**Kick-off memo: robot car for teaching and research**

University labs and technical colleges ask our dealers for a robot that drives like a road car. They want to teach path planning and try out driving software at a useful size. We will build a four-wheeled ROS robot car with Ackermann steering and independent suspension. Plan for 200 a year. Dealers will list it at about €6,500, so parts and labour must stay under €3,200. They do the repairs, with hand tools.

**Use**
- Payload 22 kg. Users fix their own equipment with M4 screws, without drilling.
- At least 2 m/s on the level. Full payload up a 5° ramp without a time limit.
- Turning radius at most 1.3 m, measured to the middle of the rear axle.
- All four wheels stay on the ground when one stands on a 25 mm ridge, empty or laden.
- At least 60 mm of ground clearance, laden.
- Indoors and on dry paving, with dust and grit. No rain.
- One hour of mixed driving on a charge. The battery comes out without lifting off the top of the car.

**Limits**
- Passes an 800 mm doorway at any steering angle. Length at most 900 mm, height at most 400 mm without antennas.
- At most 40 kg without payload, for two people to lift.
- The front withstands a 200 N rearward push near either outer end.

**Safety**
- A stop button cuts drive and steering but leaves the computer running. From full speed on the level, laden, the car stops within 2 m. Loss of supply must also brake it.

**Must carry**
- Computer board 100 x 80 mm, holes 86 x 58 mm apart.
- Lidar 51 mm across, three M3 threads on a 43 mm circle, with a free view ahead.
- Depth camera 165 x 37 x 31 mm, two M3 threads 18 mm apart underneath, tilting 25° down.

Processes and suppliers are open.

**Design reasoning**

**What the car has to carry and push**

The car may weigh 40 kg, but I aim for 35. With 22 kg aboard that is 57 kg, or 140 N a wheel. For bumps I take three times that, 420 N. On the 5° ramp, with 3% rolling resistance, the car needs 561 N × (0.087 + 0.03) = 66 N, or 4.2 N m at each of two driven wheels.

**1. Wheels that leave 60 mm underneath**

The front carriers reach 58 mm below the axle. A 200 mm wheel would leave 42 mm, so I take bought 4.10/3.50-4 pneumatic wheels, 254 mm across. They leave 69 mm. The rims are spot-welded, so a wheel comes off inflated with six screws.

**2. Wishbones that keep the wheels upright**

A single 160 mm swing arm tilts its wheel 9° for 25 mm of rise. Two equal, parallel wishbones keep it upright. They are 160 mm long in front and 130 mm behind, in 6 mm 6061 plate with screwed-on pivot blocks.

- Two dampers stand at each corner, which leaves the middle free for the rear drive shaft.
- Each spring gives 7.7 N/mm. The payload shortens the dampers by 6 to 7 mm, and the rear wheels can then still rise about 33 mm.
- A 25 mm ridge twists the car by about 6 mm a corner. Even empty, each wheel can drop 8 mm.
- At full bump a spring is 32 mm compressed and carries 246 N. That is about 960 MPa in its 2.4 mm wire, so the springs are shot-peened.

**3. Two motors between the rear wishbones**

One motor with a differential needs another gearbox, and a lifted wheel takes the drive away. Two gearmotors give each driven wheel its own encoder, and software sets both speeds.

Each gearmotor is 191 mm long. In line across the car they need 382 mm, but the lower pivots are 214 mm apart. One behind the other, they put the outputs at least 60 mm apart lengthwise, and the drive shafts run askew. So they lie lengthwise, side by side, 66 mm between axes, and each turns its output through mitre gears.

- **Torque:** 5.46 N m rated against 4.2 needed. The driver's current limit allows 10.5.
- **Speed:** 175 rpm × π × 0.254 m / 60 = 2.33 m/s.
- **Gears:** module 2, 20 teeth, case-hardened. At the 12 N m of shorted motors the teeth carry 12 / 0.0168 = 714 N, about 135 MPa at the root.
- **Cardan shafts:** they slope 27° under the empty car and 32° at full droop. The parallel wishbones keep both joints at equal angles, so their speed errors cancel.
- **Axles:** C45, in two sealed 6002 bearings. A 420 N bump gives at most 90 MPa at the keyseat, ignoring the hub around it.

Four long screws pass from behind through tower, gear housing and motor plate into each motor's flange. A motor comes out forwards and leaves the axle standing.

**4. Steering that ignores the suspension**

Tie rods straight from a servo lever would follow its arc: a 43 mm lever turned 60° moves its tip 21.5 mm lengthwise, which disturbs the toe. Instead the lever pushes a plate on a linear guide, and two tie rods run from the plate. Seen from the front, each rod is 159 mm long and slopes 23°, beside wishbones of 160 mm and 24°. With the wheels straight, full bump therefore changes the toe by less than 1°.

The slide moves 37 mm each way and turns the inner wheel about 27° and the outer 22°. True Ackermann geometry asks for 20° at the outer wheel, so the tyres scrub a little at full lock.

The servo's 5.9 N m gives 137 N at the slide, or 11.8 N m at the knuckles' 86 mm levers. I estimate 4 N m to steer both wheels at a standstill. The carrier doesn't fit inside the rim, so the kingpin stands 73 mm inboard of the tyre's middle. Driving one front wheel into a kerb at peak torque, 165 N × 73 mm = 12.0 N m, is slightly more than the servo can hold.

**5. A frame without tooling**

At 200 a year and €3,200, moulds and castings are ruled out. The frame is 20 x 20 slotted profile between a 5 mm floor and a 3 mm deck. Four 4 mm stainless towers carry the pivots and take the dampers' M5 threads directly.

Two profile rails on the deck take M4 nuts anywhere along their length. Half the payload on one rail, 108 N at 40 mm from the frame, bends the deck at 10 MPa.

The bumper, nose and chin are one folded 2 mm sheet. Where a wing joins the nose, the face has only 34 mm of metal beside its window. Alone it would see about 700 MPa from the 200 N push. A 16 x 6 mm bar joins both wings and brings the stress in the bar to 65 MPa.

**6. Power, stop and sensors**

The pack holds 22.2 V × 5 Ah = 111 Wh and gives 15 A: 12 A for the motors and 3 A for the rest. It lies behind the left panel, under a clamp with two thumb screws.

The stop button's first contact feeds the motor relay and two brake relays, which short the motors when they drop out. The second enables the servo's supply. The computer stays on.

The lidar stands on 35 mm standoffs, so its head looks over the camera at any tilt. On 25 mm ones the fully tilted camera would hide the head's lowest 4 mm. The camera tilts between two solid stops. The leads of the buttons and charging socket lie in an open notch in the motor plate and part at two connectors. The lidar, camera and antenna leads unplug at the computer.

**Making**

- Deck, floor, covers, tray: laser-cut 5052, folded where needed, with 2 mm inside radii and reliefs where folds meet.
- Towers, wishbones, pivot blocks: laser-cut plate. Pivot holes are reamed in jigs; arms get milled ends, blocks milled seats.
- Frame bars: sawn profile, some with threads in the core.
- Carriers, knuckles, uprights, gear housings: milled 6061. One housing serves both sides.
- Axles, output shafts, hubs: turned C45, zinc-plated.
- Tie rods, sleeves, spacers: turned from bar.
- Bought: wheels, gearmotors, mitre gears, cardan shafts, dampers, servo, guide, rod ends, bearings, battery, computer and sensors.

**Assembly**

1. Screw posts and lower side rails to the floor.
2. Build the rear towers, gear housings and motors as one unit and set it on the floor.
3. Stand the front towers with the guide.
4. Fit the rear cardan shafts, wishbones, uprights and dampers.
5. Fit battery, boards and tray.
6. Lay on the upper frame with its nuts already in the slots.
7. Fit the front suspension, then the steering.
8. Fit the dressed deck, panels, bumper and wheels. Set ride height and toe, and test the stop.

**Check against the brief**

- Doorway 800 mm: met, 664 mm straight, and about 750 mm at full lock with the springs fully compressed.
- Length and height: met, about 790 mm at full lock and 335 mm.
- Mass 40 kg: met, 35.2 kg.
- Payload 22 kg with M4 fixing: met. A threefold bump puts 30 MPa into the deck and about 80 MPa into the wishbones, which yield at 160 and 240 MPa.
- 2 m/s: met, 2.33 m/s at the motors' rated 24 V and about 2.15 m/s at the pack's 22.2 V; a nearly empty pack is to be tested.
- 5° ramp: met on rated torque; motor temperature to be tested.
- Turning radius 1.3 m: met, 1.0 to 1.2 m depending on which front wheel leads.
- 25 mm ridge: met, it takes about 6 mm of the 8 mm drop.
- Clearance 60 mm: met, 69 mm before the tyres flatten, by about 3 mm even at 1 bar.
- 200 N on the bumper: bar met at 65 MPa, with yield at 240 MPa; the sheet around its screws is to be tested.
- Stop within 2 m: to be tested. Shorted motors give 12 N m a wheel at full speed, falling with speed, which works out at about 1.6 m.
- Stop button, and braking on loss of supply: met by the circuit.
- Holding a stopped car on the 5° ramp: missed, as told below.
- One hour on a charge: to be tested; it allows 111 W on average.
- Battery access: met, four panel screws and two thumb screws.
- Repairs with hand tools: met for wheels, motors, dampers and boards, which unscrew. Not shown for the pressed bearings; a hand puller and press tool must be worked out.
- Computer, lidar and camera: met. At full tilt the camera's top edge is 315 mm above the ground and the lidar's head begins at 321 mm, so its view ahead is free by 6 mm.
- Dust and grit: to be tested. Bearings, gearboxes and dampers are sealed, but the pivot bushes are open and will wear; they need seals or a set interval for changing them.
- Cost: not costed; parts and labour must be priced against €3,200 before release. Laser-cut plate, stock profile, bought wheels and the shared gear housing serve it.

Two weak spots remain. There is no holding brake, so a stopped, laden car creeps down a 5° ramp at about 0.4 m/s and needs a chock. It can run into someone, so before release the drive must get a brake that holds the car there without power. It must hold 561 N × 0.087 × 0.127 m = 6.2 N m at the wheels, or 0.17 N m at each motor's own shaft. Its place and its release by the stop circuit have to be worked out: the gap between motors and tray is 27 mm, and a motor needs 24 mm of it to come out. The model doesn't have this brake yet. There is no servo saver, so a hard blow to a front wheel reaches the servo's gears. The link must get a sprung one that stays stiff at the 47 N of steering and yields below 137 N; it isn't drawn yet.

design.py (build123d, millimetres) builds the pieces and their assembly, and ends with product, the parts list, where each made piece names the folder of its shop programs. Its other words: bodies: what moves as one, the first standing still; joins: how the copies of a body hold; joints: a tree, each at 0 in the pose drawn; flexible: thin and springy; stops: copies that meet at the end of a range; loops: pins that close a linkage; couples: gears, screws, belts and cables; rolls: how it runs on the floor; springs: their two ends; cables: drawn only; order: each copy with the way it comes from, and how far; show: about six seconds of the product at work; along: threaded on before the wire is fixed; carries: the load of its use; yearly: how many are made in a year; spec: the ratings, loads, sizes and flows of such a product; drives: what moves each axis; tools: tool points with their payload. Part 1 of 4:

FILE: design.py
"""Ackermann-steered ROS robot car with double-wishbone suspension: x forward, y left, z up."""

from collections import defaultdict
from contextlib import contextmanager
from functools import cache
from math import acos, atan2, cos, degrees, hypot, pi, radians, sin, sqrt, tan

from build123d import *


# ---------------------------------------------------------------- sizes
# Wheels: tyre 4.10/3.50-4 on a 4 inch rim of two pressed halves, spot-welded together
AXLE_X, WHEEL_Y, WHEEL_R = 257, 290, 127
TYRE_HALF, TREAD, TREAD_PITCHES = 41, 4, 32
RIM_T, RIM_BOLT_R, RIM_BOLTS = 2, 24, 6
RIM_WELD_R, RIM_WELDS = 37, 8  # their dents lie on the inboard face
RIM_LINE = [(13.1, 1), (45, 1), (50.5, 25), (62, 27), (64.5, 32)]
VALVE_ROOT, VALVE_LEAN, VALVE_L, VALVE_D = (54, 5), 48, 30, 7.7  # Schrader thread 8V1

# Threads: pitch, clearance hole; socket head and key; countersink, captive washer; nut across flats, height, height with insert
PITCH = {2.5: 0.45, 3: 0.5, 4: 0.7, 5: 0.8, 6: 1, 12: 1.75}
CLEAR = {2.5: 2.9, 3: 3.4, 4: 4.5, 5: 5.5, 6: 6.6}
HEAD = {2.5: (4.5, 2), 3: (5.5, 2.5), 4: (7, 3), 5: (8.5, 4), 6: (10, 5)}
SINK, WASHER = {4: 9}, {3: (7, 0.8), 4: (9, 0.8), 5: (11, 1)}
NUT = {4: (7, 3.2, 5), 5: (8, 4.7, 6.2), 6: (10, 5.2, 7), 12: (18, 10.8, 14.4)}

# Frame: 20 x 20 profile with slot 6
PROFILE, CORE_D, CORE_FLAT, PROFILE_R = 20, 4.2, 3.9, 1.5
SLOT = [(3.1, 10), (3.1, 8.2), (5.5, 8.2), (5.5, 6.6), (2.8, CORE_FLAT)]
END_TAP, END_BORE = 15, 9
FLOOR_Z, FLOOR_T, DECK_Z, DECK_T = 128, 5, 262, 3
RAIL_TOP = DECK_Z - DECK_T
RAIL_Z, RAIL_LOW = RAIL_TOP - PROFILE / 2, RAIL_TOP - PROFILE
TAIL_X, NOSE_X, SEAM_X = -369, 333, 317
BODY_HALF, RAIL_Y, POST_Y = 173, 89, 113
NECK_HALF = RAIL_Y + PROFILE / 2
BAR_X, CROSS_X = TAIL_X + PROFILE / 2, -67
LONG_RAIL, CROSS_BAR, POST = NOSE_X - TAIL_X - PROFILE, 2 * RAIL_Y - PROFILE, RAIL_LOW - FLOOR_Z
SIDE_RAIL, SIDE_RAIL_X, PAYLOAD_RAIL_X, PAYLOAD_Y = 295, -193, -176, 139
BRACKET, BRACKET_T, BRACKET_HOLE = 28, 4, 17
FOOT_Y = 48  # the front towers' two rear feet

# Covers
SHEET, BEND_R = 2, 2
BAY_REAR, BAY_FRONT, WING_X = -195, 116, -312
SIDE_Y = BODY_HALF - SHEET - PROFILE / 2
DECK_EDGE = [(TAIL_X, BODY_HALF), (WING_X, BODY_HALF), (WING_X, NECK_HALF), (BAY_REAR, NECK_HALF), (BAY_REAR, BODY_HALF),
             (BAY_FRONT, BODY_HALF), (BAY_FRONT + BODY_HALF - NECK_HALF, NECK_HALF), (SEAM_X - 0.3, NECK_HALF)]
WINDOW_X, WINDOW = -8, (98, 126)
DECK_ARROWS = [(-184.5, 69, 22, 16, 29), (65, 60, 18, 15, 25.5)]  # tail, shaft, point, notch, half width
RAIL_SCREWS_X, SIDE_SCREWS_X, BAR_SCREWS_Y = (-334, -178, -23, 132, 290), (-169, 4, 92), (-118, 0, 118)
PAYLOAD_SCREWS_X = (-140, 80)
DECK_SPARE = {3.2: [(-138, 37), (-92, 37), (70, 34), (125, 34), (195, 35), (213, 48)], 2.5: [(181, 20), (186.5, 20)],
              4.5: [(165, 0), (-83, SIDE_Y)], 6.5: [(193, 0)], 8: [(108, 69)]}
BUTTON_X, BUTTON_Y, BUTTON_D, JACK_D = -239, 36, 22, 8
ANTENNA_X, ANTENNA_Y, ANTENNA_L, SMA_D = 36, 73, 107, 6.35  # SMA thread 1/4-36
PANEL_LOW, PANEL_TOP, PANEL_FOLD = 125, RAIL_TOP - 0.5, 30
PANEL_LINE = [(BAY_REAR, BODY_HALF - SHEET / 2), (BAY_FRONT - 0.5, BODY_HALF - SHEET / 2), (BAY_FRONT - 0.5 + PANEL_FOLD, BODY_HALF - SHEET / 2 - PANEL_FOLD)]
PANEL_SCREWS = [(x, z) for x in (-185, 96) for z in (FLOOR_Z + PROFILE / 2, RAIL_Z)]
CHEVRON, CHEVRON_Z, CHEVRON_PITCH, CHEVRONS = (-172.5, 30, 17.5, 19, 23), 194.5, 58, 4
BUMPER_X, BUMPER_HALF, BUMPER_TOP, BUMPER_DEPTH = 371.5, 199, 242, 24
FACE_X, CHIN_Z, CHIN_HALF, EAR_LOW, RELIEF = BUMPER_X - SHEET / 2, 162, 97, 183, 2
FLANGE_Z, EAR_Y = BUMPER_TOP - SHEET / 2, BUMPER_HALF - SHEET / 2
FACE_TOP, FACE_HALF, FACE_LOW = BUMPER_TOP - SHEET - BEND_R, BUMPER_HALF - SHEET - BEND_R, CHIN_Z + 2
NOSE_LINE = [(FACE_X, FACE_TOP - 4), (FACE_X, FLANGE_Z), (NOSE_X + 3, RAIL_TOP + SHEET / 2), (SEAM_X, RAIL_TOP + SHEET / 2)]
CHIN_LINE = [(FACE_X, FACE_LOW + 4), (FACE_X, CHIN_Z), (NOSE_X + 3, FLOOR_Z - FLOOR_T - SHEET / 2), (310, FLOOR_Z - FLOOR_T - SHEET / 2)]
FLANGE_LINE = [(FACE_X, FACE_TOP - 4), (FACE_X, FLANGE_Z), (BUMPER_X - BUMPER_DEPTH, FLANGE_Z)]
EAR_LINE = [(FACE_X, FACE_HALF - 4), (FACE_X, EAR_Y), (BUMPER_X - BUMPER_DEPTH, EAR_Y)]
FACE_EDGE = [(CHIN_HALF, FACE_LOW), (FACE_HALF, EAR_LOW), (FACE_HALF, FACE_TOP - RELIEF), (FACE_HALF - RELIEF, FACE_TOP - RELIEF), (FACE_HALF - RELIEF, FACE_TOP),
             (NECK_HALF + RELIEF, FACE_TOP), (NECK_HALF + RELIEF, FACE_TOP - RELIEF), (NECK_HALF, FACE_TOP - RELIEF), (NECK_HALF, FACE_TOP)]
SIDE_WINDOW, MID_WINDOW = [(69, 182), (170, 198), (170, 224), (69, 224)], [(31.5, 182), (31.5, 224)]
FACE_HOLES, FACE_HOLE_D = [(10, 178), (135, 228), (155, 228)], 3
EAR_TAB_X, EAR_TAB, EAR_NOTCH = 358, 5, 7  # a tab of each ear stands in a notch of the flange
NOSE_SCREW_X, CHIN_SCREW, FLANGE_SCREW_X, FLANGE_SCREWS_Y = 324, (320, 88), 359, (114, 182)
STIFFENER = (16, 384, 6)  # one bar under both flanges carries the bumper's wings
FLOOR_NECK = 65
FLOOR_EDGE = [(TAIL_X, POST_Y + 10), (TAIL_X + 22, POST_Y + 10), (-325, FLOOR_NECK), (BAY_REAR, FLOOR_NECK), (BAY_REAR, BODY_HALF - SHEET - 0.3),
              (BAY_FRONT - 2, BODY_HALF - SHEET - 0.3), (220, FLOOR_NECK), (300, FLOOR_NECK), (308, CHIN_HALF), (NOSE_X, CHIN_HALF)]
FLOOR_RAIL_SCREWS_X = (-150, 60)

# Suspension: parallel wishbones that hang DROOP below level under the empty car
DROOP, ARM_T, ARM_GAP, TOWER_T = 24, 6, 8.5, 4
BLOCK_W, EYE_R, TAIL_T, TAIL_L, TAIL_HOLES, TAIL_HOLE_D, HEEL = 10, 7, 7, 29, (14.5, 24), 4.3, 5
PIVOT_D, PIVOT_BUSH_D, FLANGE_T, PLAY, BUSH_GRIP = 6, 8, 1, 0.2, 0.03  # bushes s7 in H7
BLOCK_OFF = PLAY + FLANGE_T + BLOCK_W / 2  # from a pivot's face to the middle of its block
LUG_V, LUG_R, LUG_FOOT, LUG_HOLE = 14, 6, 15, 10
DAMPER, BUMP, REBOUND, DAMPER_LEAN = 100, 25, 5, 4  # between the eyes under the empty car; from there to the rubber, and to fully out
DAMPER_D, DAMPER_MOUTH, DAMPER_THREAD, DAMPER_EYE_D = 14, 46, (66, 81), 13
DAMPER_PIN, DAMPER_PIN_L, DAMPER_PIN_FLANGE, RUBBER_D, RUBBER_L = 8, 10, 11, 10, 6
# Two shot-peened springs of 7.7 N/mm carry each corner of the empty car as fitted; the payload takes 6 of BUMP, and the collars set the height.
SPRING_SEAT, SPRING_FITTED, SPRING_FREE, SPRING_D, SPRING_WIRE, SPRING_COILS = 13, 60, 67, 20, 2.4, 8
KINGPIN_Y, CARRIER_HALF, CARRIER_T, CARRIER_BACK, PIVOT_TAP = 217, 35, 20, 7, 12
UPRIGHT_Y, UPRIGHT_HALF, UPRIGHT_R, UPRIGHT_IN = 226, 16, 21, 8


class Axle:
    """The pivots of one axle's left corner, as (y, z)."""

    def __init__(self, x, arm, outer_y, low_z, high_z, tower_gap, lug_u, inner_face, outer_face, pins):
        self.low_pin, self.high_pin = pins
        self.x, self.arm, self.lug_u, self.inner_face, self.outer_face = x, arm, lug_u, inner_face, outer_face
        self.gap, self.face = tower_gap, tower_gap / 2 + TOWER_T
        c, s = cos(radians(DROOP)), sin(radians(DROOP))
        self.low_out, self.high_out = (outer_y, low_z), (outer_y, high_z)
        self.low_in, self.high_in = (outer_y - arm * c, low_z + arm * s), (outer_y - arm * c, high_z + arm * s)
        self.foot = (self.low_in[0] + lug_u * c + LUG_V * s, self.low_in[1] - lug_u * s + LUG_V * c)
        self.top = (self.foot[0] - DAMPER * sin(radians(DAMPER_LEAN)), self.foot[1] + DAMPER * cos(radians(DAMPER_LEAN)))
        a, b = hypot(lug_u, LUG_V), hypot(self.top[0] - self.low_in[0], self.top[1] - self.low_in[1])
        opening = lambda length: degrees(acos((a * a + b * b - length * length) / (2 * a * b)))
        self.bump, self.rebound = (round(opening(DAMPER) - opening(length), 2) for length in (DAMPER - BUMP, DAMPER + REBOUND))


FRONT = Axle(AXLE_X, arm=160, outer_y=KINGPIN_Y, low_z=76, high_z=165, tower_gap=27, lug_u=78, inner_face=26.5, outer_face=CARRIER_HALF, pins=(80, 35))
REAR = Axle(-AXLE_X, arm=130, outer_y=UPRIGHT_Y, low_z=84, high_z=165, tower_gap=65, lug_u=72, inner_face=36.5, outer_face=UPRIGHT_HALF, pins=(100, 75))
STEM_BLOCK_X, STEM_HALF, STEM_END = FRONT.gap / 2 - BLOCK_OFF, 11.5, 90  # the stem runs on past the springs at full rebound
FRONT_TOWER_EDGE = [(80, FLOOR_Z), (80, 148), (60, 162), (60, 193), (80, 215), (148, 215), (148, 226), (121, RAIL_LOW)]
REAR_TOWER_EDGE = [(116, FLOOR_Z), (116, 146), (100, 162), (100, 195), (117, 215), (179, 215), (179, 225), (157, RAIL_LOW)]
TOWER_R, TOWER_TIE, TIE_D, TOWER_WINDOW, TOWER_WINDOW_SIZE = 5, (13, 227), 8, (26, 171), (46, 24)
CABLE_NOTCH, CABLE_NOTCH_R, CABLE_Z, GUARD_T, GUARD_LIP = (50, 212), 8, 220, 1.5, 4  # half width and floor
SHIM, SHIM_D, PIVOT_GRIP, PIVOT_WASHER = 4, 12, 12, 1.6
PIVOT_LET, UPRIGHT_PIN = 8, 55  # a front outer pivot's shoulder is let into the carrier; a rear one passes right through the upright

# Hubs: two 6002 bearings on each axle; keys to DIN 6885
WHEEL_BEARING, BEARING_SPAN, SLEEVE, SLEEVE_D = (15, 32, 9), 38, 20, 19
CLIP_T, CLIP_GROOVE_D, CLIP_GROOVE_W, CLIP_FLOAT = 1.2, 33.7, 1.3, 0.15  # circlips DIN 472 for a 32 bore, clear of the outer rings
SEAT_GRIP, JOURNAL_GRIP = 0.012, 0.01  # bearing seats M7, journals k5
SHAFT_D, GEAR_BORE, HUB_KEY, GEAR_KEY = 12, 14, 25, 14
KEY = {SHAFT_D: (4, 2.5, 1.8), GEAR_BORE: (5, 3, 2.3)}  # width, depth in the shaft and in the hub
HUB_Y, HUB_D, HUB_FLANGE_D, HUB_FLANGE_T, HUB_NOSE_D, HUB_PILOT_D, HUB_PILOT = 256, 32, 62, 8, 20, 26, 4.5
HUB_FACE = WHEEL_Y - RIM_T - HUB_Y
HUB_L, AXLE_THREAD, COLLAR_D, COLLAR = HUB_FACE + HUB_PILOT, 24, 20, 4
STUB_D, STUB_L, CROSS_PIN = 12, 12, 4  # for joints 12 x 22 to DIN 808
KNUCKLE_HALF, KNUCKLE_H, KNUCKLE_END, KNUCKLE_BOSS_D = 20, 22, 31, 14
KINGPIN_D, KINGPIN_L, KINGPIN_LET, KINGPIN_BUSH_D, KINGPIN_BUSH_L, KINGPIN_SINK_D = 8, 20, 4, 10, 12, 15
STEER_ARM, STEER_ARM_T, STEER_ARM_SCREW = (-86, -39), 6, 14

# Rear drive: two gearmotors lie lengthwise and turn the cardan shafts through mitre gears
DRIVE_Y, DRIVE_Z, MOTOR_D, MOTOR_PILOT_D, MOTOR_PILOT, MOTOR_BOLT_R = 33, 173, 60, 34, 6, 25
GEARBOX_L, MOTOR_L, ENCODER_L, RATIO = 62, 105, 24, 18
MOTOR_FLANGE_T, MOTOR_SPIGOT, MOTOR_SEAT, MOTOR_SEAT_D = 10, 8, 4.5, 9
MITRE_M, MITRE_Z, MITRE_FACE, MITRE_BACK, MITRE_TOE, MITRE_HUB_D, MITRE_SCREW = 2, 20, 9, 30, 13, 30, 26.5
BACKLASH, MESH_SHIM, SHOULDER_D, END_FLOAT = 0.2, 0.5, 17, 0.2  # each gear's shim is chosen from 0.3 to 0.7 to set the mesh
BOX_IN, BOX_OUT, BOX_H, BOX_BOLT, BOX_BORE, BOX_SCREW, NIPPLE_HOLE_D = 1, 69, 64, 27, 44, (13, 26), 12
BOX_BEARING, BOX_BEARING_Y, CAP_D, CAP_T, CAP_BOLT_R = (12, 28, 8), 3, 62, 5, 26.5
ANVIL_WAY_D = 20  # through the housing's back and the cap, so that anvil and ram bear on the inner rings; the sealed bearings close both holes
YOKE, YOKE_D, YOKE_ROOT, YOKE_EAR, SPIDER = 24, 22, 10.5, 4.5, 6.3
YOKE_Y = BOX_OUT + CAP_T + 2
JOINT_IN, JOINT_OUT = (YOKE_Y + YOKE, DRIVE_Z), (HUB_Y - BEARING_SPAN - COLLAR - YOKE, WHEEL_R)

# Steering: servo lever, link, slide on an MGN12 guide, two tie rods
SERVO, SERVO_TOP, SERVO_SEAT, SERVO_EARS, LEVER_R, LEVER_T, HORN_BOLT_R, STEER = (163, -31), 181, 163, (-21.5, 54.5), 43, 6, 8, 60
GUIDE_Z, GUIDE_L, GUIDE_HOLES, CARRIAGE_L, CARRIAGE_H, CARRIAGE_HOLES, CARRIAGE_TAP = 201, 110, (-37.5, -12.5, 12.5, 37.5), 35, 13, (15, 20), 3.5
SLIDE_T, SLIDE_EDGE, TIE_IN, LINK_IN = 6, [(47, 186), (47, 208), (39, 233)], (31, 225), 39
BALL_HALF, BALL_SPACER, BALL_SPACER_D, ROD_END, STOP_D, STOP_H = 9, 16, 12, 30, 12, 12
TIE_ROD_D, TIE_ROD_L, TIE_ROD_THREAD = 8, 121, 18
GUIDE_X = AXLE_X - FRONT.face
SLIDE_X = GUIDE_X - CARRIAGE_H - SLIDE_T
BALL_X, LINK_Z, SLIDE = SLIDE_X - BALL_SPACER - BALL_HALF, SERVO_TOP + LEVER_T + BALL_HALF, (GUIDE_L - CARRIAGE_L) / 2
SENSOR_Z, SENSOR_W, SENSOR_FOOT_X, SENSOR_BUSH = 201, 32, 125, 10
SENSOR_LINE = [(116, FLOOR_Z + SHEET / 2), (139, FLOOR_Z + SHEET / 2), (139, SENSOR_Z - SHEET / 2), (SERVO[0] + 12, SENSOR_Z - SHEET / 2)]

# Sensors on the deck
LIDAR_X, LIDAR_BOLT_R, LIDAR_LIFT, LIDAR_D, LIDAR_H, LIDAR_HEAD_D, LIDAR_HEAD, LIDAR_HOLE_D = 231, 21.5, 35, 51, 22, 35, 14, 30
LIDAR_SOCKET = (28, 12, 6)  # reach from the axis, width, height
CAMERA, CAMERA_X, CAMERA_Z, CAMERA_SCREWS = (37, 165, 31), 296.5, 276, [(289, -9), (289, 9)]
TILT_X, TILT_Z, TILT, TILT_R, CRADLE_HALF, CRADLE_T, CHEEK_T = 307, 268, 25, 5, 24.9, 4, 3
BASE_REAR, BASE_FRONT, BASE_T, BASE_SCREWS = 279, 300, 4, [(293, -18), (293, 18)]

# Electrics in the middle bay
BATTERY, BATTERY_AT, CLAMP_FOOT, CLAMP_HALF, CLAMP_LIP = (124, 71, 42), (-98, 110.5), 21, 22, 14
CLAMP_SCREW = BATTERY[0] / 2 + 16
TRAY_Z, TRAY_T, TRAY_POSTS = 178, 3, [(x, y) for x in (10, 104) for y in (-140, 140)]
TRAY_EDGE = [(8, 66), (-26, 66), (-26, 148), (112, 148)]  # the notch leaves room to draw the gearmotors
TRAY_SLOTS = [(-2, 105, 38, 22), (-2, -105, 38, 22), (66, 22, 60, 16)]  # middle, length, width
PCB_T, PCB_R, PCB_LIFT = 1.6, 3, 8
CONTROL, CONTROL_AT, CONTROL_HOLES = (84, 84), (66, 88), (76, 76)
CONTROL_SOCKETS = {**{"encoder " + name: (-36.2, 14 * k - 20) for k, name in enumerate("ABCD")}, "driver": (20.5, 26.5), "second driver": (20.5, 36.7), "sensor": (37.5, 27.5),
                   "serial": (34.2, 12.5), "5 V": (34.2, -5.5), "radio": (38.2, -22), "supply": (26, -36), "servo": (13, -35), "stop": (-27, -37)}
DRIVER, DRIVER_AT, DRIVER_HOLES = (100, 88), (60, -88), (92, 80)
DRIVER_SOCKETS = {"supply": (-42, -27.5), "left motor": (21, 36), "right motor": (-21, 36), "control": (16, -37), "stop": (-45, 20)}
COMPUTER, COMPUTER_AT, COMPUTER_HOLES = (80, 100), (66, -60), (58, 86)
SINK_SCREWS = (32, 50)
RELAY_AT, SPLITTER_AT, RECEIVER_AT = (-53, -108), (-110, -108), (60, -128)
MAIN_FUSE_AT, CONTROL_FUSE_AT, CHARGE_FUSE_AT = (-165, -138), (-165, -78), (25, 82)
CONNECTOR_X, CONNECTOR_Y, POWER_CONNECTOR, STOP_CONNECTOR = -140, 54, (44, 26, 10), (36, 18, 8)
CLIP_AT, CLIP_TURN, CABLE_CLIP = (175, -33), 30, (12, 18, 16)
RELAY_TAB, SPLITTER_TAB, FUSE_TAB, RECEIVER = 22, 31, 23, (36, 24, 12)

X, Y, Z = Vector(1, 0, 0), Vector(0, 1, 0), Vector(0, 0, 1)
UP, DOWN = (Align.CENTER, Align.CENTER, Align.MIN), (Align.CENTER, Align.CENTER, Align.MAX)


# ---------------------------------------------------------------- sketches and patterns
def both(points):
    """Points with their mirror images across the first axis."""
    return [(a, s * b) for a, b in points for s in ((1, -1) if b else (1,))]


def either(points):
    """Points with their mirror images across the second axis."""
    return [(s * a, b) for a, b in points for s in ((1, -1) if a else (1,))]


def grid(sizes, middle=(0, 0)):
    return [(middle[0] + i * sizes[0] / 2, middle[1] + j * sizes[1] / 2) for i in (-1, 1) for j in (-1, 1)]


def circle_of(radius, count, start=0, middle=(0, 0)):
    return [(middle[0] + radius * cos(radians(start + 360 * k / count)), middle[1] + radius * sin(radians(start + 360 * k / count))) for k in range(count)]


def shape(points, radius=0, plane=Plane.XY):
    """A polygon with rounded corners."""
    with BuildSketch(plane) as sketch:
        with BuildLine():
            Polyline(*points, close=True)
        make_face()
        if radius:
            fillet(sketch.vertices(), radius)
    return sketch.sketch


def about_x(half):
    return half + [(x, -y) for x, y in reversed(half) if y]


def about_y(half):
    return half + [(-x, y) for x, y in reversed(half) if x]


def arrow(tail, shaft, point, notch, half):
    return about_x([(tail + notch, 0), (tail, half), (tail + shaft, half), (tail + shaft + point, 0)])


def bent(line, plane=Plane.XY, t=SHEET, r=BEND_R):
    """The section of a bent sheet whose middle follows the line."""
    with BuildSketch(plane) as sketch:
        with BuildLine():
            FilletPolyline(*line, radius=r + t / 2)
        trace(line_width=t)
    return sketch.sketch


def section(points):
    """Half of a round piece, as (radius, z)."""
    return shape(points, plane=Plane.XZ)


def ring(bore, outside, low, high, edge=0.3):
    a, b = bore / 2, outside / 2
    return [(a, low), (b - edge, low), (b, low + edge), (b, high - edge), (b - edge, high), (a, high)]


def holes(d, points, plane=Plane.XY, depth=None):
    with Locations(plane), Locations(*points):
        Hole(d / 2, depth)


def tap_drill(d, depth):
    return round(d - PITCH[d], 1), depth + 3 * PITCH[d]


def tapped(d, points, plane, depth):
    """Blind threads, with the tap drill's hole under them."""
    drill, deep = tap_drill(d, depth)
    holes(d, points, plane, depth)
    holes(drill, points, plane, deep)


def let_in(d, let, thread, deep, points, plane):
    """Seats for shoulder screws, whose shoulders stand let deep in a fitted bore over the thread."""
    with Locations(plane), Locations(*points):
        CounterSinkHole(d / 2, d / 2 + 0.4, let, 90)
    tapped(thread, points, plane, let + deep)


def keyseat(d, z, length):
    """A seat for a parallel key in the +x side of a shaft."""
    width, sink, _ = KEY[d]
    with BuildSketch(Plane.YZ.offset(d / 2 - sink)) as sketch:
        with Locations((0, z)):
            SlotOverall(length, width, rotation=90)
    return sketch.sketch


def keyway(d):
    """The way for a parallel key in the +x side of a bore."""
    width, _, rise = KEY[d]
    return shape(about_x([(0, width / 2), (d / 2 + rise, width / 2)]))


# ---------------------------------------------------------------- frame
def profile_outline():
    side = about_y(SLOT) + [(-PROFILE / 2, PROFILE / 2)]
    return [(x * c - y * s, x * s + y * c) for c, s in ((1, 0), (0, 1), (-1, 0), (0, -1)) for x, y in side]


def profile(length, tapped_ends=(), screwed_at=()):
    """A length of profile along z; screws that go into another length's end are sunk in its +x slot."""
    with BuildPart() as part:
        with BuildSketch() as sketch:
            Polygon(*profile_outline(), align=None)
            fillet(sketch.vertices().filter_by(lambda v: abs(v.X * v.Y) > PROFILE ** 2 / 4 - 1), PROFILE_R)
            Circle(CORE_D / 2, mode=Mode.SUBTRACT)
        extrude(amount=length)
        for z in tapped_ends:
            holes(5, [(0, 0)], Plane.XY.offset(z), END_TAP)
        for z in screwed_at:
            with Locations(Plane.YZ.offset(PROFILE / 2)), Locations((0, z)):
                CounterBoreHole(CLEAR[5] / 2, END_BORE / 2, PROFILE / 2 - CORE_FLAT + 0.2)
    return part.part


def make_long_rail():
    return profile(LONG_RAIL, [0], [CROSS_X - TAIL_X - PROFILE])


def make_tail_bar():
    return profile(2 * BODY_HALF, [], [BODY_HALF - RAIL_Y, BODY_HALF + RAIL_Y])


def make_cross_bar():
    return profile(CROSS_BAR, [0, CROSS_BAR])


def make_post():
    return profile(POST, [0])


def make_side_rail():
    return profile(SIDE_RAIL)


SERVO_POSTS = [(SERVO[0] + x, SERVO[1] + y) for x in (-8.5, 8.5) for y in SERVO_EARS]
SENSOR_SCREWS = [(SENSOR_FOOT_X, SERVO[1] + y) for y in (-8, 8)]
CLAMP_SCREWS = [(BATTERY_AT[0] + x, BATTERY_AT[1]) for x in (-CLAMP_SCREW, CLAMP_SCREW)]
FOOT_BRACKETS = [(AXLE_X + FRONT.face, 0, 1)] + [(x, y, -1) for x, y in both([(AXLE_X - FRONT.face, FOOT_Y), (-AXLE_X - REAR.face, DRIVE_Y)])]
RELAY_SCREWS = [(RELAY_AT[0], RELAY_AT[1] + y) for y in (-RELAY_TAB, RELAY_TAB)]
SPLITTER_SCREWS = [(SPLITTER_AT[0] + x, SPLITTER_AT[1]) for x in (-SPLITTER_TAB, SPLITTER_TAB)]
FUSE_SCREWS = [(x + u, y) for x, y in (MAIN_FUSE_AT, CONTROL_FUSE_AT, CHARGE_FUSE_AT) for u in (-FUSE_TAB, FUSE_TAB)]
LIDAR_POSTS = circle_of(LIDAR_BOLT_R, 3, 180, (LIDAR_X, 0))


def make_floor():
    with BuildPart() as part:
        extrude(shape(about_x(FLOOR_EDGE), 2), FLOOR_T, dir=Z)
        holes(CLEAR[5], both([(BAR_X, POST_Y)]))
        holes(5, both([CHIN_SCREW]))
        holes(CLEAR[4], both([(x, SIDE_Y) for x in FLOOR_RAIL_SCREWS_X]))
        holes(4, [(x + way * BRACKET_HOLE, y) for x, y, way in FOOT_BRACKETS])
        holes(4, SERVO_POSTS + SENSOR_SCREWS + CLAMP_SCREWS + TRAY_POSTS + RELAY_SCREWS + SPLITTER_SCREWS + FUSE_SCREWS)
        holes(3, grid(DRIVER_HOLES, DRIVER_AT))
    return part.part


DECK_SCREWS = both([(x, RAIL_Y) for x in RAIL_SCREWS_X]) + [(BAR_X, y) for y in BAR_SCREWS_Y]


def make_deck():
    with BuildPart() as part:
        with BuildSketch():
            add(shape(about_x(DECK_EDGE), 1))
            with Locations((WINDOW_X, 0)):
                Rectangle(*WINDOW, mode=Mode.SUBTRACT)
            for sizes in DECK_ARROWS:
                add(shape(arrow(*sizes)), mode=Mode.SUBTRACT)
        extrude(amount=DECK_T, dir=Z)
        holes(CLEAR[4], DECK_SCREWS + both([(x, SIDE_Y) for x in SIDE_SCREWS_X] + [(x, PAYLOAD_Y) for x in PAYLOAD_SCREWS_X]))
        holes(CLEAR[3], LIDAR_POSTS + BASE_SCREWS)
        holes(LIDAR_HOLE_D, [(LIDAR_X, 0)])
        holes(BUTTON_D + 0.3, both([(BUTTON_X, BUTTON_Y)]))
        holes(JACK_D + 0.3, [(BUTTON_X, 0)])
        holes(6.6, both([(ANTENNA_X, ANTENNA_Y)]))
        for d, points in DECK_SPARE.items():
            holes(d, both(points))
    return part.part


def chevrons():
    return [[(x + k * CHEVRON_PITCH, CHEVRON_Z + z) for x, z in arrow(*CHEVRON)] for k in range(CHEVRONS)]


def side_panel(side):
    with BuildPart() as part:
        extrude(bent(PANEL_LINE, Plane.XY.offset(PANEL_LOW)), PANEL_TOP - PANEL_LOW, dir=Z)
        for outline in chevrons():
            extrude(shape(outline, plane=Plane.XZ), BODY_HALF + 1, dir=Y, mode=Mode.SUBTRACT)
        holes(CLEAR[4], PANEL_SCREWS, Plane.XZ.offset(-BODY_HALF))
        if side < 0:
            mirror(about=Plane.XZ, mode=Mode.REPLACE)
    return part.part


def make_left_panel():
    return side_panel(1)


def make_right_panel():
    return side_panel(-1)


def make_bumper():
    """Bumper, nose cover and chin, bent from one blank."""
    back, flat = BUMPER_X - BUMPER_DEPTH, BUMPER_DEPTH - SHEET - BEND_R
    with BuildPart() as part:
        extrude(shape([(0, FACE_LOW), *FACE_EDGE, (0, FACE_TOP)], plane=Plane.YZ.offset(BUMPER_X)), SHEET, dir=-X)
        extrude(bent(NOSE_LINE, Plane.XZ), NECK_HALF, dir=Y)
        extrude(bent(CHIN_LINE, Plane.XZ), CHIN_HALF, dir=Y)
        extrude(bent(FLANGE_LINE, Plane.XZ.offset(-NECK_HALF - RELIEF)), FACE_HALF - NECK_HALF - 2 * RELIEF, dir=Y)
        extrude(bent(EAR_LINE, Plane.XY.offset(EAR_LOW)), FACE_TOP - RELIEF - EAR_LOW, dir=Z)
        with Locations((back, BUMPER_HALF, BUMPER_TOP)):  # flange and ear close the corner
            Box(flat, 10, SHEET, align=(Align.MIN, Align.MAX, Align.MAX))
        with Locations((back, BUMPER_HALF, FACE_TOP + 1)):
            Box(flat, SHEET, 10, align=(Align.MIN, Align.MAX, Align.MAX))
        with Locations((EAR_TAB_X, BUMPER_HALF, BUMPER_TOP)):
            Box(EAR_NOTCH, SHEET + 1, SHEET, align=(Align.CENTER, Align.MAX, Align.MAX), mode=Mode.SUBTRACT)
            Box(EAR_TAB, SHEET, 10, align=(Align.CENTER, Align.MAX, Align.MAX))
        with BuildSketch(Plane.XY.offset(FLOOR_Z - FLOOR_T)), Locations((CHIN_LINE[-1][0], CHIN_SCREW[1])):  # the chin slides onto its screws
            SlotCenterToCenter(2 * (CHIN_SCREW[0] - CHIN_LINE[-1][0]), CLEAR[5])
        extrude(amount=-SHEET, mode=Mode.SUBTRACT)
        mirror(about=Plane.XZ)
        for outline in (about_y(MID_WINDOW), SIDE_WINDOW, [(-y, z) for y, z in SIDE_WINDOW]):
            extrude(shape(outline, plane=Plane.YZ.offset(BUMPER_X)), SHEET, dir=-X, mode=Mode.SUBTRACT)
        holes(FACE_HOLE_D, either(FACE_HOLES), Plane.YZ.offset(BUMPER_X), SHEET)
        holes(CLEAR[4], both([(NOSE_SCREW_X, RAIL_Y)]), Plane.XY.offset(RAIL_TOP), SHEET)
        holes(CLEAR[4], both([(FLANGE_SCREW_X, y) for y in FLANGE_SCREWS_Y]), Plane.XY.offset(BUMPER_TOP), SHEET)
    return part.part


def make_stiffener():
    with BuildPart() as part:
        with BuildSketch():
            RectangleRounded(*STIFFENER[:2], 2)
        extrude(amount=STIFFENER[2])
        holes(4, both([(0, y) for y in FLANGE_SCREWS_Y]))
    return part.part


# ---------------------------------------------------------------- towers: x is the car's y, y is its z
def tower(axle, edge):
    with BuildPart() as part:
        extrude(shape(about_y(edge), TOWER_R), TOWER_T, dir=Z)
        holes(PIVOT_D, either([axle.low_in, axle.high_in]))
        holes(5, either([axle.top]))
    return part.part


def make_front_tower():
    with BuildPart() as part:
        add(tower(FRONT, FRONT_TOWER_EDGE))
        with BuildSketch(), Locations(*either([TOWER_WINDOW])):
            SlotOverall(*TOWER_WINDOW_SIZE, rotation=90)
        extrude(amount=TOWER_T, mode=Mode.SUBTRACT)
        holes(CLEAR[4], either([TOWER_TIE]))
        holes(4, either([(0, FLOOR_Z + BRACKET_HOLE), (FOOT_Y, FLOOR_Z + BRACKET_HOLE), (RAIL_Y, RAIL_LOW - BRACKET_HOLE), (GUIDE_L / 2 + STOP_D / 2, GUIDE_Z)]))
        holes(3, [(y, GUIDE_Z) for y in GUIDE_HOLES])
    return part.part


# Two screws hold each mitre box to the rear tower. Four bolts pass right through it into the motor's flange, so that the motor comes out with the axle left standing.
MOTOR_FACE, BOX_CORNERS, BOX_BACK = circle_of(MOTOR_BOLT_R, 4, 45), grid((2 * BOX_BOLT, 2 * BOX_BOLT)), either([BOX_SCREW])
BOX_BOLTS, BOX_SCREWS, BOX_AXES = (either([(DRIVE_Y + y, DRIVE_Z + z) for y, z in points]) for points in (BOX_CORNERS, BOX_BACK, [(0, 0)]))


def make_rear_tower():
    with BuildPart() as part:
        add(tower(REAR, REAR_TOWER_EDGE))
        holes(CLEAR[5], BOX_BOLTS + BOX_SCREWS)
        holes(NIPPLE_HOLE_D, BOX_AXES)
        holes(4, either([(DRIVE_Y, FLOOR_Z + BRACKET_HOLE)]))
    return part.part


def cable_notch(wider=0):
    """It is open at the top, so that the deck's leads lift out with the deck."""
    half, floor = CABLE_NOTCH
    return shape(about_y([(half + wider, floor - wider), (half + wider, DECK_Z)]), CABLE_NOTCH_R + wider)


def make_motor_plate():
    """The rear axle's front tower, which carries both gearmotors."""
    with BuildPart() as part:
        add(tower(REAR, REAR_TOWER_EDGE))
        extrude(cable_notch(), TOWER_T, dir=Z, mode=Mode.SUBTRACT)
        holes(BOX_BORE + 0.3, BOX_AXES)
        holes(CLEAR[5], BOX_BOLTS)
        holes(4, either([(RAIL_Y, RAIL_LOW - BRACKET_HOLE)]))
    return part.part


def spacer(bore, outside, length):
    with BuildPart() as part:
        revolve(section(ring(bore, outside, 0, length)), Axis.Z)
    return part.part


def make_tower_tie():
    return spacer(CLEAR[4], TIE_D, FRONT.gap)


def make_pivot_shim():
    return spacer(6.2, SHIM_D, SHIM)


def make_pivot_spacer():
    return spacer(6.2, SHIM_D, FRONT.inner_face - FRONT.face)


def make_ball_spacer():
    return spacer(6.2, BALL_SPACER_D, BALL_SPACER)


def make_slide_stop():
    with BuildPart() as part:
        add(spacer(CLEAR[4], STOP_D, STOP_H))
        holes(8, [(0, 0)], Plane.XY.offset(STOP_H), 4)
    return part.part


DAMPER_PIN_OUTLINE = [(DAMPER_PIN / 2 - 0.32, DAMPER_PIN_L), (DAMPER_PIN / 2 - 0.02, DAMPER_PIN_L - 0.3), (DAMPER_PIN / 2 - 0.02, 0), (DAMPER_PIN_FLANGE / 2, 0), (DAMPER_PIN_FLANGE / 2, -FLANGE_T)]


def make_damper_sleeve():
    """A damper's eye turns on it; its screw draws the flange tight against the tower or lug."""
    with BuildPart() as part:
        revolve(section([(0, DAMPER_PIN_L), *DAMPER_PIN_OUTLINE, (0, -FLANGE_T)]), Axis.Z)
        Hole(CLEAR[5] / 2)
    return part.part


def make_axle_sleeve():
    return spacer(WHEEL_BEARING[0] + 0.1, SLEEVE_D, SLEEVE)


# ---------------------------------------------------------------- wishbones: x along the pivots, y outward from the inner one
def arm_holes(axle, inner_x):
    outer = [(axle.outer_face + BLOCK_OFF, axle.arm - u) for u in TAIL_HOLES]
    return either([(inner_x, u) for u in TAIL_HOLES] + outer)


def fork(half, end, depth):
    """The cut that leaves two prongs at an arm's end: it reaches from y = end by depth."""
    way = 1 if depth > 0 else -1
    with BuildSketch() as sketch:
        with BuildLine():
            side = end + depth - way * min(half * 0.75, abs(depth) - 4)
            Polyline((-half, side), (-half, end - way), (half, end - way), (half, side))
            ThreePointArc((half, side), (0, end + depth), (-half, side))
        make_face()
    return sketch.sketch


def lower_arm(axle, waist, inner_fork, outer_fork, windows):
    inner, outer, end = axle.inner_face + BLOCK_OFF, axle.outer_face + BLOCK_OFF, axle.arm - ARM_GAP
    wide, narrow = inner + BLOCK_W / 2, outer + BLOCK_W / 2
    with BuildPart() as part:
        with BuildSketch():
            add(shape(about_y([(wide, ARM_GAP), (wide, 36), *waist, (narrow, axle.arm - 32), (narrow, end)]), 2))
            add(fork(axle.inner_face + 1, ARM_GAP, inner_fork), mode=Mode.SUBTRACT)
            add(fork(axle.outer_face + 1, end, -outer_fork), mode=Mode.SUBTRACT)
        extrude(amount=ARM_T / 2, both=True)
        holes(4, arm_holes(axle, inner) + either([(axle.face - BLOCK_W / 2, axle.lug_u + u) for u in (-LUG_HOLE, LUG_HOLE)]))
        for d, points in windows:
            holes(d, points)
    return part.part


def make_front_lower_arm():
    return lower_arm(FRONT, [(37, 62), (37, 102)], 16, 24, [(20, [(0, 46)]), (20, [(0, 108)])])


def make_rear_lower_arm():
    return lower_arm(REAR, [(40, 88)], 20, 18, [(34, [(0, 66)])])


def make_front_upper_arm():
    half, end = CARRIER_HALF + BLOCK_OFF + BLOCK_W / 2, FRONT.arm - ARM_GAP
    with BuildPart() as part:
        with BuildSketch():
            add(shape(about_y([(STEM_HALF, ARM_GAP), (STEM_HALF, STEM_END), (half, 121), (half, end)]), 3))
            add(fork(CARRIER_HALF + 1, end, -31), mode=Mode.SUBTRACT)
        extrude(amount=ARM_T / 2, both=True)
        holes(TAIL_HOLE_D, arm_holes(FRONT, STEM_BLOCK_X))
    return part.part


def make_rear_upper_arm():
    x, end = UPRIGHT_HALF + BLOCK_OFF, REAR.arm - ARM_GAP
    half = x + BLOCK_W / 2 + 0.5
    with BuildPart() as part:
        with BuildSketch():
            add(shape(about_y([(half, ARM_GAP), (half, end)]), 2))
            add(fork(UPRIGHT_HALF + 0.5, ARM_GAP, 34), mode=Mode.SUBTRACT)
            add(fork(UPRIGHT_HALF + 0.5, end, -18), mode=Mode.SUBTRACT)
            with Locations((-half - 43, 72), (half + 43, 72)):
                Circle(50, mode=Mode.SUBTRACT)
            with Locations((0, 74)):
                SlotOverall(32, 20, rotation=90, mode=Mode.SUBTRACT)
        extrude(amount=ARM_T / 2, both=True)
        holes(TAIL_HOLE_D, arm_holes(REAR, x))
    return part.part


def pivot_block(hole):
    """An eye on the z axis, with a tail along x that lies on the arm's plate. Its heel butts on the plate's milled end, which brings each pair of eyes into line."""
    seat = ARM_T / 2
    with BuildPart() as part:
        with BuildSketch():
            Circle(EYE_R)
            Polygon((0, seat), (4, 1.5 - EYE_R), (ARM_GAP, seat - HEEL), (ARM_GAP, seat), (TAIL_L, seat), (TAIL_L, seat + TAIL_T), (EYE_R + 2, seat + TAIL_T), (-1.5, EYE_R - 0.2), align=None)
        extrude(amount=BLOCK_W / 2, both=True)
        holes(PIVOT_BUSH_D, [(0, 0)])
        holes(hole, [(u, 0) for u in TAIL_HOLES], Plane.XZ)
    return part.part


def make_lower_block():
    return pivot_block(TAIL_HOLE_D)


def make_upper_block():
    return pivot_block(4)


def make_damper_lug():
    seat = ARM_T / 2
    with BuildPart() as part:
        with BuildSketch():
            add(shape(about_y([(LUG_FOOT, seat), (LUG_FOOT, seat + TAIL_T), (LUG_R, seat + TAIL_T), (LUG_R, LUG_V)])))
            with Locations((0, LUG_V)):
                Circle(LUG_R)
        extrude(amount=BLOCK_W / 2, both=True)
        holes(5, [(0, LUG_V)])
        holes(TAIL_HOLE_D, either([(LUG_HOLE, 0)]), Plane.XZ)
    return part.part


def make_spring():
    with BuildPart() as part:
        Cylinder(SPRING_D / 2, SPRING_FITTED, align=UP)
        Hole(SPRING_D / 2 - SPRING_WIRE)
    return part.part


# ---------------------------------------------------------------- wheel carriers: z along the axle, outward; y up
JAW, KINGPIN_HEAD = KNUCKLE_END + FLANGE_T + PLAY, KNUCKLE_END - KINGPIN_LET + KINGPIN_L
KINGPIN_SEAT, CARRIER_LOW = KINGPIN_HEAD - 0.5, FRONT.low_out[1] - WHEEL_R - EYE_R
CARRIER_PIVOTS, UPRIGHT_PIVOTS = ([(z - WHEEL_R, 0) for _, z in (axle.low_out, axle.high_out)] for axle in (FRONT, REAR))


def make_carrier():
    """The C that joins both front wishbones and holds the kingpins."""
    h, back = CARRIER_HALF, CARRIER_HALF - CARRIER_BACK
    with BuildPart() as part:
        with BuildSketch() as sketch:
            Polygon((h, CARRIER_LOW), (h, KINGPIN_SEAT), (-h, KINGPIN_SEAT), (-h, JAW), (back, JAW), (back, -JAW),
                    (-16, -JAW), (-h, -JAW - 8), (-h, CARRIER_LOW), align=None)
            fillet(sketch.vertices().filter_by(lambda v: abs(v.X - back) < 0.01), 4.5)
        extrude(amount=CARRIER_T / 2, both=True)
        holes(KINGPIN_BUSH_D, [(0, 0)], Plane.XZ)
        holes(KINGPIN_SINK_D, [(0, 0)], Plane.XZ.offset(-CARRIER_LOW), -KINGPIN_SEAT - CARRIER_LOW)
        for x in (-h, h):
            let_in(PIVOT_D, PIVOT_LET, 5, PIVOT_TAP, CARRIER_PIVOTS, Plane((x, 0, 0), x_dir=Y, z_dir=X * x))
    return part.part


WHEEL_SEAT, BOX_SEAT = WHEEL_BEARING[1] - SEAT_GRIP, BOX_BEARING[1] - SEAT_GRIP
CLIP_FLANK = WHEEL_BEARING[2] + CLIP_FLOAT + CLIP_T


def bearing_bore(low):
    """One bore for two 6002 bearings, with a lead-in at each mouth and a circlip's groove behind each bearing."""
    r, groove = WHEEL_SEAT / 2, CLIP_GROOVE_D / 2
    half = [(0, 0), (r + 0.4, 0), (r, 0.4), (r, CLIP_FLANK - CLIP_GROOVE_W), (groove, CLIP_FLANK - CLIP_GROOVE_W), (groove, CLIP_FLANK), (r, CLIP_FLANK)]
    return section([(x, low + z) for x, z in half] + [(x, low + BEARING_SPAN - z) for x, z in reversed(half)])


KNUCKLE_BOSS = KNUCKLE_BOSS_D - 0.04


def knuckle_outline(top):
    with BuildSketch() as sketch:
        Polygon(*about_y([(KNUCKLE_HALF, -KNUCKLE_END), (KNUCKLE_HALF, top)]), align=None)
        chamfer(sketch.vertices().group_by(Axis.Y)[0], 6)
    return sketch.sketch


def make_knuckle():
    """The boss round the upper kingpin is the steering arm's pilot."""
    with BuildPart() as part:
        extrude(knuckle_outline(KNUCKLE_H), BEARING_SPAN / 2, both=True)
        with Locations(Plane((0, KNUCKLE_H, 0), z_dir=Y)):
            Cylinder(KNUCKLE_BOSS / 2, KNUCKLE_END - KNUCKLE_H, align=UP)
        revolve(bearing_bore(-BEARING_SPAN / 2), Axis.Z, mode=Mode.SUBTRACT)
        for s in (1, -1):
            let_in(KINGPIN_D, KINGPIN_LET, 6, KNUCKLE_END - WHEEL_SEAT / 2, [(0, 0)], Plane(Y * (s * KNUCKLE_END), z_dir=Y * s))
        tapped(4, either([(STEER_ARM_SCREW, 0)]), Plane.XZ.offset(-KNUCKLE_H), 8)
    return part.part


UPRIGHT_TOP, UPRIGHT_LOW, UPRIGHT_T = REAR.high_out[1] - WHEEL_R + EYE_R, REAR.low_out[1] - WHEEL_R - EYE_R, 2 * UPRIGHT_IN


def upright_outline():
    with BuildSketch(Plane.XY.offset(-UPRIGHT_IN)) as sketch:
        Polygon(*about_y([(UPRIGHT_HALF, UPRIGHT_LOW), (UPRIGHT_HALF, UPRIGHT_TOP)]), align=None)
        Circle(UPRIGHT_R)
        fillet(sketch.vertices().filter_by(lambda v: abs(v.Y) < UPRIGHT_R and abs(v.X) < UPRIGHT_R - 1), 10)
    return sketch.sketch


def make_upright():
    with BuildPart() as part:
        extrude(upright_outline(), UPRIGHT_T, dir=Z)
        with Locations((0, 0, -UPRIGHT_IN)):
            Cylinder(UPRIGHT_R, BEARING_SPAN, align=UP)
        revolve(bearing_bore(-UPRIGHT_IN), Axis.Z, mode=Mode.SUBTRACT)
        holes(PIVOT_D, UPRIGHT_PIVOTS, Plane.YZ)
    return part.part


def steering_arm(side):
    tip = (STEER_ARM[0], side * STEER_ARM[1])
    with BuildPart() as part:
        with BuildSketch():
            RectangleRounded(2 * KNUCKLE_HALF + 2, 28, 6)
            with Locations((tip[0] / 2, tip[1] / 2)):
                SlotCenterToCenter(hypot(*tip), 20, rotation=degrees(atan2(tip[1], tip[0])))
        extrude(amount=STEER_ARM_T, dir=Z)
        holes(KNUCKLE_BOSS_D, [(0, 0)])
        holes(6.2, [tip])
        with Locations(Plane.XY.offset(STEER_ARM_T)), Locations(*either([(STEER_ARM_SCREW, 0)])):
            CounterSinkHole(CLEAR[4] / 2, SINK[4] / 2, counter_sink_angle=90)
    return part.part


def make_left_steering_arm():
    return steering_arm(1)


def make_right_steering_arm():
    return steering_arm(-1)


def thread_end(z, d, length):
    """Outline of a threaded end that starts at z with a relief."""
    r, p = d / 2, PITCH[d]
    root = round(r - 0.75 * p, 1)
    return [(root, z), (root, z + 2 * p), (r, z + 2 * p + r - root), (r, z + length - r + root), (root, z + length)]


def axle_outline(hub, stub):
    """z = 0 is the collar's face, and the hub starts at z = hub."""
    journal, seat, thread = (WHEEL_BEARING[0] + JOURNAL_GRIP) / 2, SHAFT_D / 2 - 0.01, hub + HUB_L - 2
    start = [(STUB_D / 2 - 0.5, -COLLAR - STUB_L), (STUB_D / 2 - 0.01, -COLLAR - STUB_L + 0.5), (STUB_D / 2 - 0.01, -COLLAR)] if stub else []
    return [*start, (COLLAR_D / 2 - 0.5, -COLLAR), (COLLAR_D / 2, 0.5 - COLLAR), (COLLAR_D / 2, 0), (journal, 0), (journal, hub - 1), (journal - 0.5, hub - 0.5),
            (seat, hub - 0.5), (seat, thread), *thread_end(thread, 12, AXLE_THREAD + 2)]


def axle(hub, stub):
    outline = axle_outline(hub, stub)
    with BuildPart() as part:
        revolve(section([(0, outline[0][1]), *outline, (0, outline[-1][1])]), Axis.Z)
        extrude(keyseat(SHAFT_D, hub + HUB_L / 2, HUB_KEY), SHAFT_D, mode=Mode.SUBTRACT)
        if stub:
            holes(CROSS_PIN, [(0, -COLLAR - STUB_L / 2)], Plane.YZ)
    return part.part

def make_front_axle():
    return axle(BEARING_SPAN + SLEEVE, False)


def make_rear_axle():
    return axle(BEARING_SPAN, True)


HUB_OUTLINE = [(HUB_NOSE_D / 2, 0), (HUB_NOSE_D / 2, 1.5), (HUB_D / 2 - 1, 1.5), (HUB_D / 2, 2.5), (HUB_D / 2, HUB_FACE - HUB_FLANGE_T), (HUB_FLANGE_D / 2 - 0.5, HUB_FACE - HUB_FLANGE_T),
               (HUB_FLANGE_D / 2, HUB_FACE - HUB_FLANGE_T + 0.5), (HUB_FLANGE_D / 2, HUB_FACE - 0.5), (HUB_FLANGE_D / 2 - 0.5, HUB_FACE), (HUB_PILOT_D / 2, HUB_FACE),
               (HUB_PILOT_D / 2, HUB_L - 0.5), (HUB_PILOT_D / 2 - 0.5, HUB_L)]


def make_hub():
    with BuildPart() as part:
        revolve(section([(SHAFT_D / 2, 0.5), (SHAFT_D / 2 + 0.5, 0), *HUB_OUTLINE, (SHAFT_D / 2, HUB_L)]), Axis.Z)
        extrude(keyway(SHAFT_D), HUB_L, dir=Z, mode=Mode.SUBTRACT)
        holes(4, circle_of(RIM_BOLT_R, RIM_BOLTS, 30))
    return part.part


# ---------------------------------------------------------------- mitre box: z is the distance from the car's middle
# It is filled a third with lithium grease NLGI 1 through its nipple; cap and flange go on with liquid gasket, and the bearings are sealed.
GEAR_FRONT, GEAR_BACK = DRIVE_Y + MITRE_TOE, DRIVE_Y + MITRE_BACK
BOX_FLOOR, BOX_SHOULDER = DRIVE_Y - BOX_BORE / 2 - 0.5, BOX_BEARING_Y + BOX_BEARING[2] + END_FLOAT
BOX_JOURNAL, GEAR_SEAT = (SHAFT_D + JOURNAL_GRIP) / 2, GEAR_BORE / 2 - 0.01
OUTPUT_OUTLINE = [(SHAFT_D / 2 - 0.5, BOX_BEARING_Y), (BOX_JOURNAL, BOX_BEARING_Y + 0.5), (BOX_JOURNAL, BOX_SHOULDER), (SHOULDER_D / 2, BOX_SHOULDER), (SHOULDER_D / 2, GEAR_FRONT),
                  (GEAR_SEAT, GEAR_FRONT), (GEAR_SEAT, GEAR_BACK - 0.7), (GEAR_SEAT - 0.4, GEAR_BACK - 0.3), (BOX_JOURNAL, GEAR_BACK - 0.3), (BOX_JOURNAL, BOX_OUT + 2),
                  (STUB_D / 2 - 0.01, BOX_OUT + 3), (STUB_D / 2 - 0.01, YOKE_Y + STUB_L - 0.5), (STUB_D / 2 - 0.5, YOKE_Y + STUB_L)]
CAP_SEAT, BOX_SPIGOT = GEAR_BACK + BOX_BEARING[2] + MESH_SHIM, BOX_BORE / 2 - 0.02
CAP_OUTLINE = [(BOX_BORE / 2 - 0.5, GEAR_BACK), (BOX_SPIGOT, GEAR_BACK + 0.5), (BOX_SPIGOT, BOX_OUT), (CAP_D / 2, BOX_OUT), (CAP_D / 2, BOX_OUT + CAP_T - 0.5), (CAP_D / 2 - 0.5, BOX_OUT + CAP_T)]
CAP_BORE = [(BOX_SEAT / 2 + 0.4, GEAR_BACK), (BOX_SEAT / 2, GEAR_BACK + 0.4), (BOX_SEAT / 2, CAP_SEAT), (ANVIL_WAY_D / 2, CAP_SEAT), (ANVIL_WAY_D / 2, BOX_OUT + CAP_T)]
CAP_BOLTS, BOX_RELIEF = circle_of(CAP_BOLT_R, 4, 45), DRIVE_Z - FLOOR_Z - BRACKET_HOLE
BOX_THREADS = both([(DRIVE_Y + y, z) for y, z in BOX_BACK])  # above and below, so that one housing serves both sides
PINION_ROOM = REAR.gap / 2 - MITRE_TOE + 2


def make_gear_housing():
    front, back = (Plane((s * REAR.gap / 2, 0, 0), x_dir=Z, z_dir=X * s) for s in (1, -1))
    with BuildPart() as part:
        with Locations((0, 0, BOX_IN)):
            Box(REAR.gap, BOX_H, BOX_OUT - BOX_IN, align=UP)
        with Locations(Plane.XY.offset(BOX_OUT)):
            CounterSinkHole(BOX_BORE / 2, BOX_BORE / 2 + 0.4, BOX_OUT - BOX_FLOOR, 90)
        holes(BOX_SEAT, [(0, 0)], Plane.XY.offset(BOX_FLOOR), BOX_FLOOR - BOX_BEARING_Y)
        holes(ANVIL_WAY_D, [(0, 0)], Plane.XY.offset(BOX_BEARING_Y), BOX_BEARING_Y - BOX_IN)
        with Locations(front), Locations((DRIVE_Y, 0)):
            CounterSinkHole(BOX_BORE / 2, BOX_BORE / 2 + 0.4, PINION_ROOM, 90)
        holes(CLEAR[5], [(DRIVE_Y + y, z) for y, z in BOX_CORNERS], front)
        holes(CLEAR[5], both([(DRIVE_Y, BOX_RELIEF)]), back, 3)  # for the tip of the foot bracket's screw
        holes(6, [(DRIVE_Y, 0)], back, REAR.gap / 2)  # for the nipple
        tapped(5, BOX_THREADS, back, 10)
        tapped(4, CAP_BOLTS, Plane.XY.offset(BOX_OUT), 10)
    return part.part


def make_motor_flange():
    """z = 0 is the gearmotor's face; the spigot passes through the motor plate into the housing."""
    top = MOTOR_FLANGE_T + MOTOR_SPIGOT
    with BuildPart() as part:
        with BuildSketch():
            RectangleRounded(BOX_H, BOX_H, 3)
        extrude(amount=MOTOR_FLANGE_T)
        revolve(section([(0, 0), (BOX_SPIGOT, 0), (BOX_SPIGOT, top - 0.5), (BOX_SPIGOT - 0.5, top), (0, top)]), Axis.Z)
        with Locations(-Plane.XY):
            CounterSinkHole(MOTOR_PILOT_D / 2, MOTOR_PILOT_D / 2 + 0.4, counter_sink_angle=90)
        with Locations(Plane.XY.offset(top)), Locations(*MOTOR_FACE):
            CounterBoreHole(CLEAR[5] / 2, MOTOR_SEAT_D / 2, top - MOTOR_SEAT)
        holes(5, BOX_CORNERS)
    return part.part


def make_bearing_cap():
    with BuildPart() as part:
        revolve(section(CAP_OUTLINE + CAP_BORE[::-1]), Axis.Z)
        holes(CLEAR[4], CAP_BOLTS, Plane.XY.offset(BOX_OUT))
    return part.part


GEAR_KEY_Z = DRIVE_Y + (MITRE_TOE + MITRE_BACK) / 2


def make_output_shaft():
    with BuildPart() as part:
        revolve(section([(0, BOX_BEARING_Y), *OUTPUT_OUTLINE, (0, YOKE_Y + STUB_L)]), Axis.Z)
        extrude(keyseat(GEAR_BORE, GEAR_KEY_Z, GEAR_KEY), GEAR_BORE, mode=Mode.SUBTRACT)
        holes(CROSS_PIN, [(0, YOKE_Y + STUB_L / 2)], Plane.YZ)
    return part.part


# ---------------------------------------------------------------- steering
SLIDE_BALLS = [TIE_IN, (-TIE_IN[0], TIE_IN[1]), (LINK_IN, LINK_Z)]


def make_slide_plate():
    with BuildPart() as part:
        extrude(shape(about_y(SLIDE_EDGE), 4), SLIDE_T, dir=Z)
        holes(6, SLIDE_BALLS)
        holes(CLEAR[3], grid(CARRIAGE_HOLES, (0, GUIDE_Z)))
    return part.part


def make_servo_lever():
    with BuildPart() as part:
        with BuildSketch():
            Circle(14)
            with Locations((LEVER_R, 0)):
                Circle(8)
            lean = acos((14 - 8) / LEVER_R)
            add(shape(about_x([(14 * cos(lean), 14 * sin(lean)), (LEVER_R + 8 * cos(lean), 8 * sin(lean))])))
            with BuildSketch(mode=Mode.SUBTRACT):  # takes the angle sensor's flatted shaft
                Circle(3.1)
                with Locations((1.6, 0)):
                    Rectangle(4, 8, align=(Align.MIN, Align.CENTER), mode=Mode.SUBTRACT)
        extrude(amount=LEVER_T, dir=Z)
        holes(6, [(LEVER_R, 0)])
        holes(CLEAR[3], circle_of(HORN_BOLT_R, 4, 45))
    return part.part


def tie_rod_outline():
    shoulder = TIE_ROD_L / 2 - TIE_ROD_THREAD
    top = [(TIE_ROD_D / 2, shoulder - 0.5), (TIE_ROD_D / 2 - 0.5, shoulder), *thread_end(shoulder, 6, TIE_ROD_THREAD)]
    return [(r, -z) for r, z in reversed(top)] + top


def make_tie_rod():
    with BuildPart() as part:
        revolve(section([(0, -TIE_ROD_L / 2), *tie_rod_outline(), (0, TIE_ROD_L / 2)]), Axis.Z)
    return part.part


def make_sensor_bracket():
    with BuildPart() as part:
        extrude(bent(SENSOR_LINE, Plane.XZ.offset(-SERVO[1])), SENSOR_W / 2, both=True)
        holes(CLEAR[4], SENSOR_SCREWS, Plane.XY.offset(FLOOR_Z))
        holes(SENSOR_BUSH + 0.3, [SERVO], Plane.XY.offset(SENSOR_Z))
    return part.part


# ---------------------------------------------------------------- sensors' mounts and electrics
def make_lidar_ring():
    with BuildPart() as part:
        Cylinder(LIDAR_D / 2 + 1.5, SHEET, align=UP)
        Hole(LIDAR_HOLE_D / 2)
        holes(CLEAR[3], circle_of(LIDAR_BOLT_R, 3, 180))
    return part.part


def make_camera_base():
    half = CRADLE_HALF + 0.1
    with BuildPart() as part:
        with BuildSketch(Plane.XZ):
            Polygon((BASE_REAR, DECK_Z), (TILT_X + TILT_R, DECK_Z), (TILT_X + TILT_R, TILT_Z + TILT_R), (BASE_FRONT, TILT_Z + TILT_R),
                    (BASE_FRONT, DECK_Z + BASE_T), (BASE_REAR, DECK_Z + BASE_T), align=None)
        extrude(amount=half + CHEEK_T, both=True)
        with BuildSketch(Plane.XY.offset(DECK_Z)):
            with Locations((BASE_FRONT + 15, 0)):
                RectangleRounded(30, 2 * half, 2)
        extrude(amount=BASE_T, mode=Mode.SUBTRACT)
        with Locations((TILT_X, 0, DECK_Z + BASE_T)):
            Box(30, 2 * half, 10, align=UP, mode=Mode.SUBTRACT)
        holes(4.1, [(TILT_X, TILT_Z)], Plane.XZ)
        holes(3, BASE_SCREWS, Plane.XY.offset(DECK_Z))
    return part.part


TOE_X = 8
TOE_Z = (TILT_Z - DECK_Z - TOE_X * sin(radians(TILT))) / cos(radians(TILT))
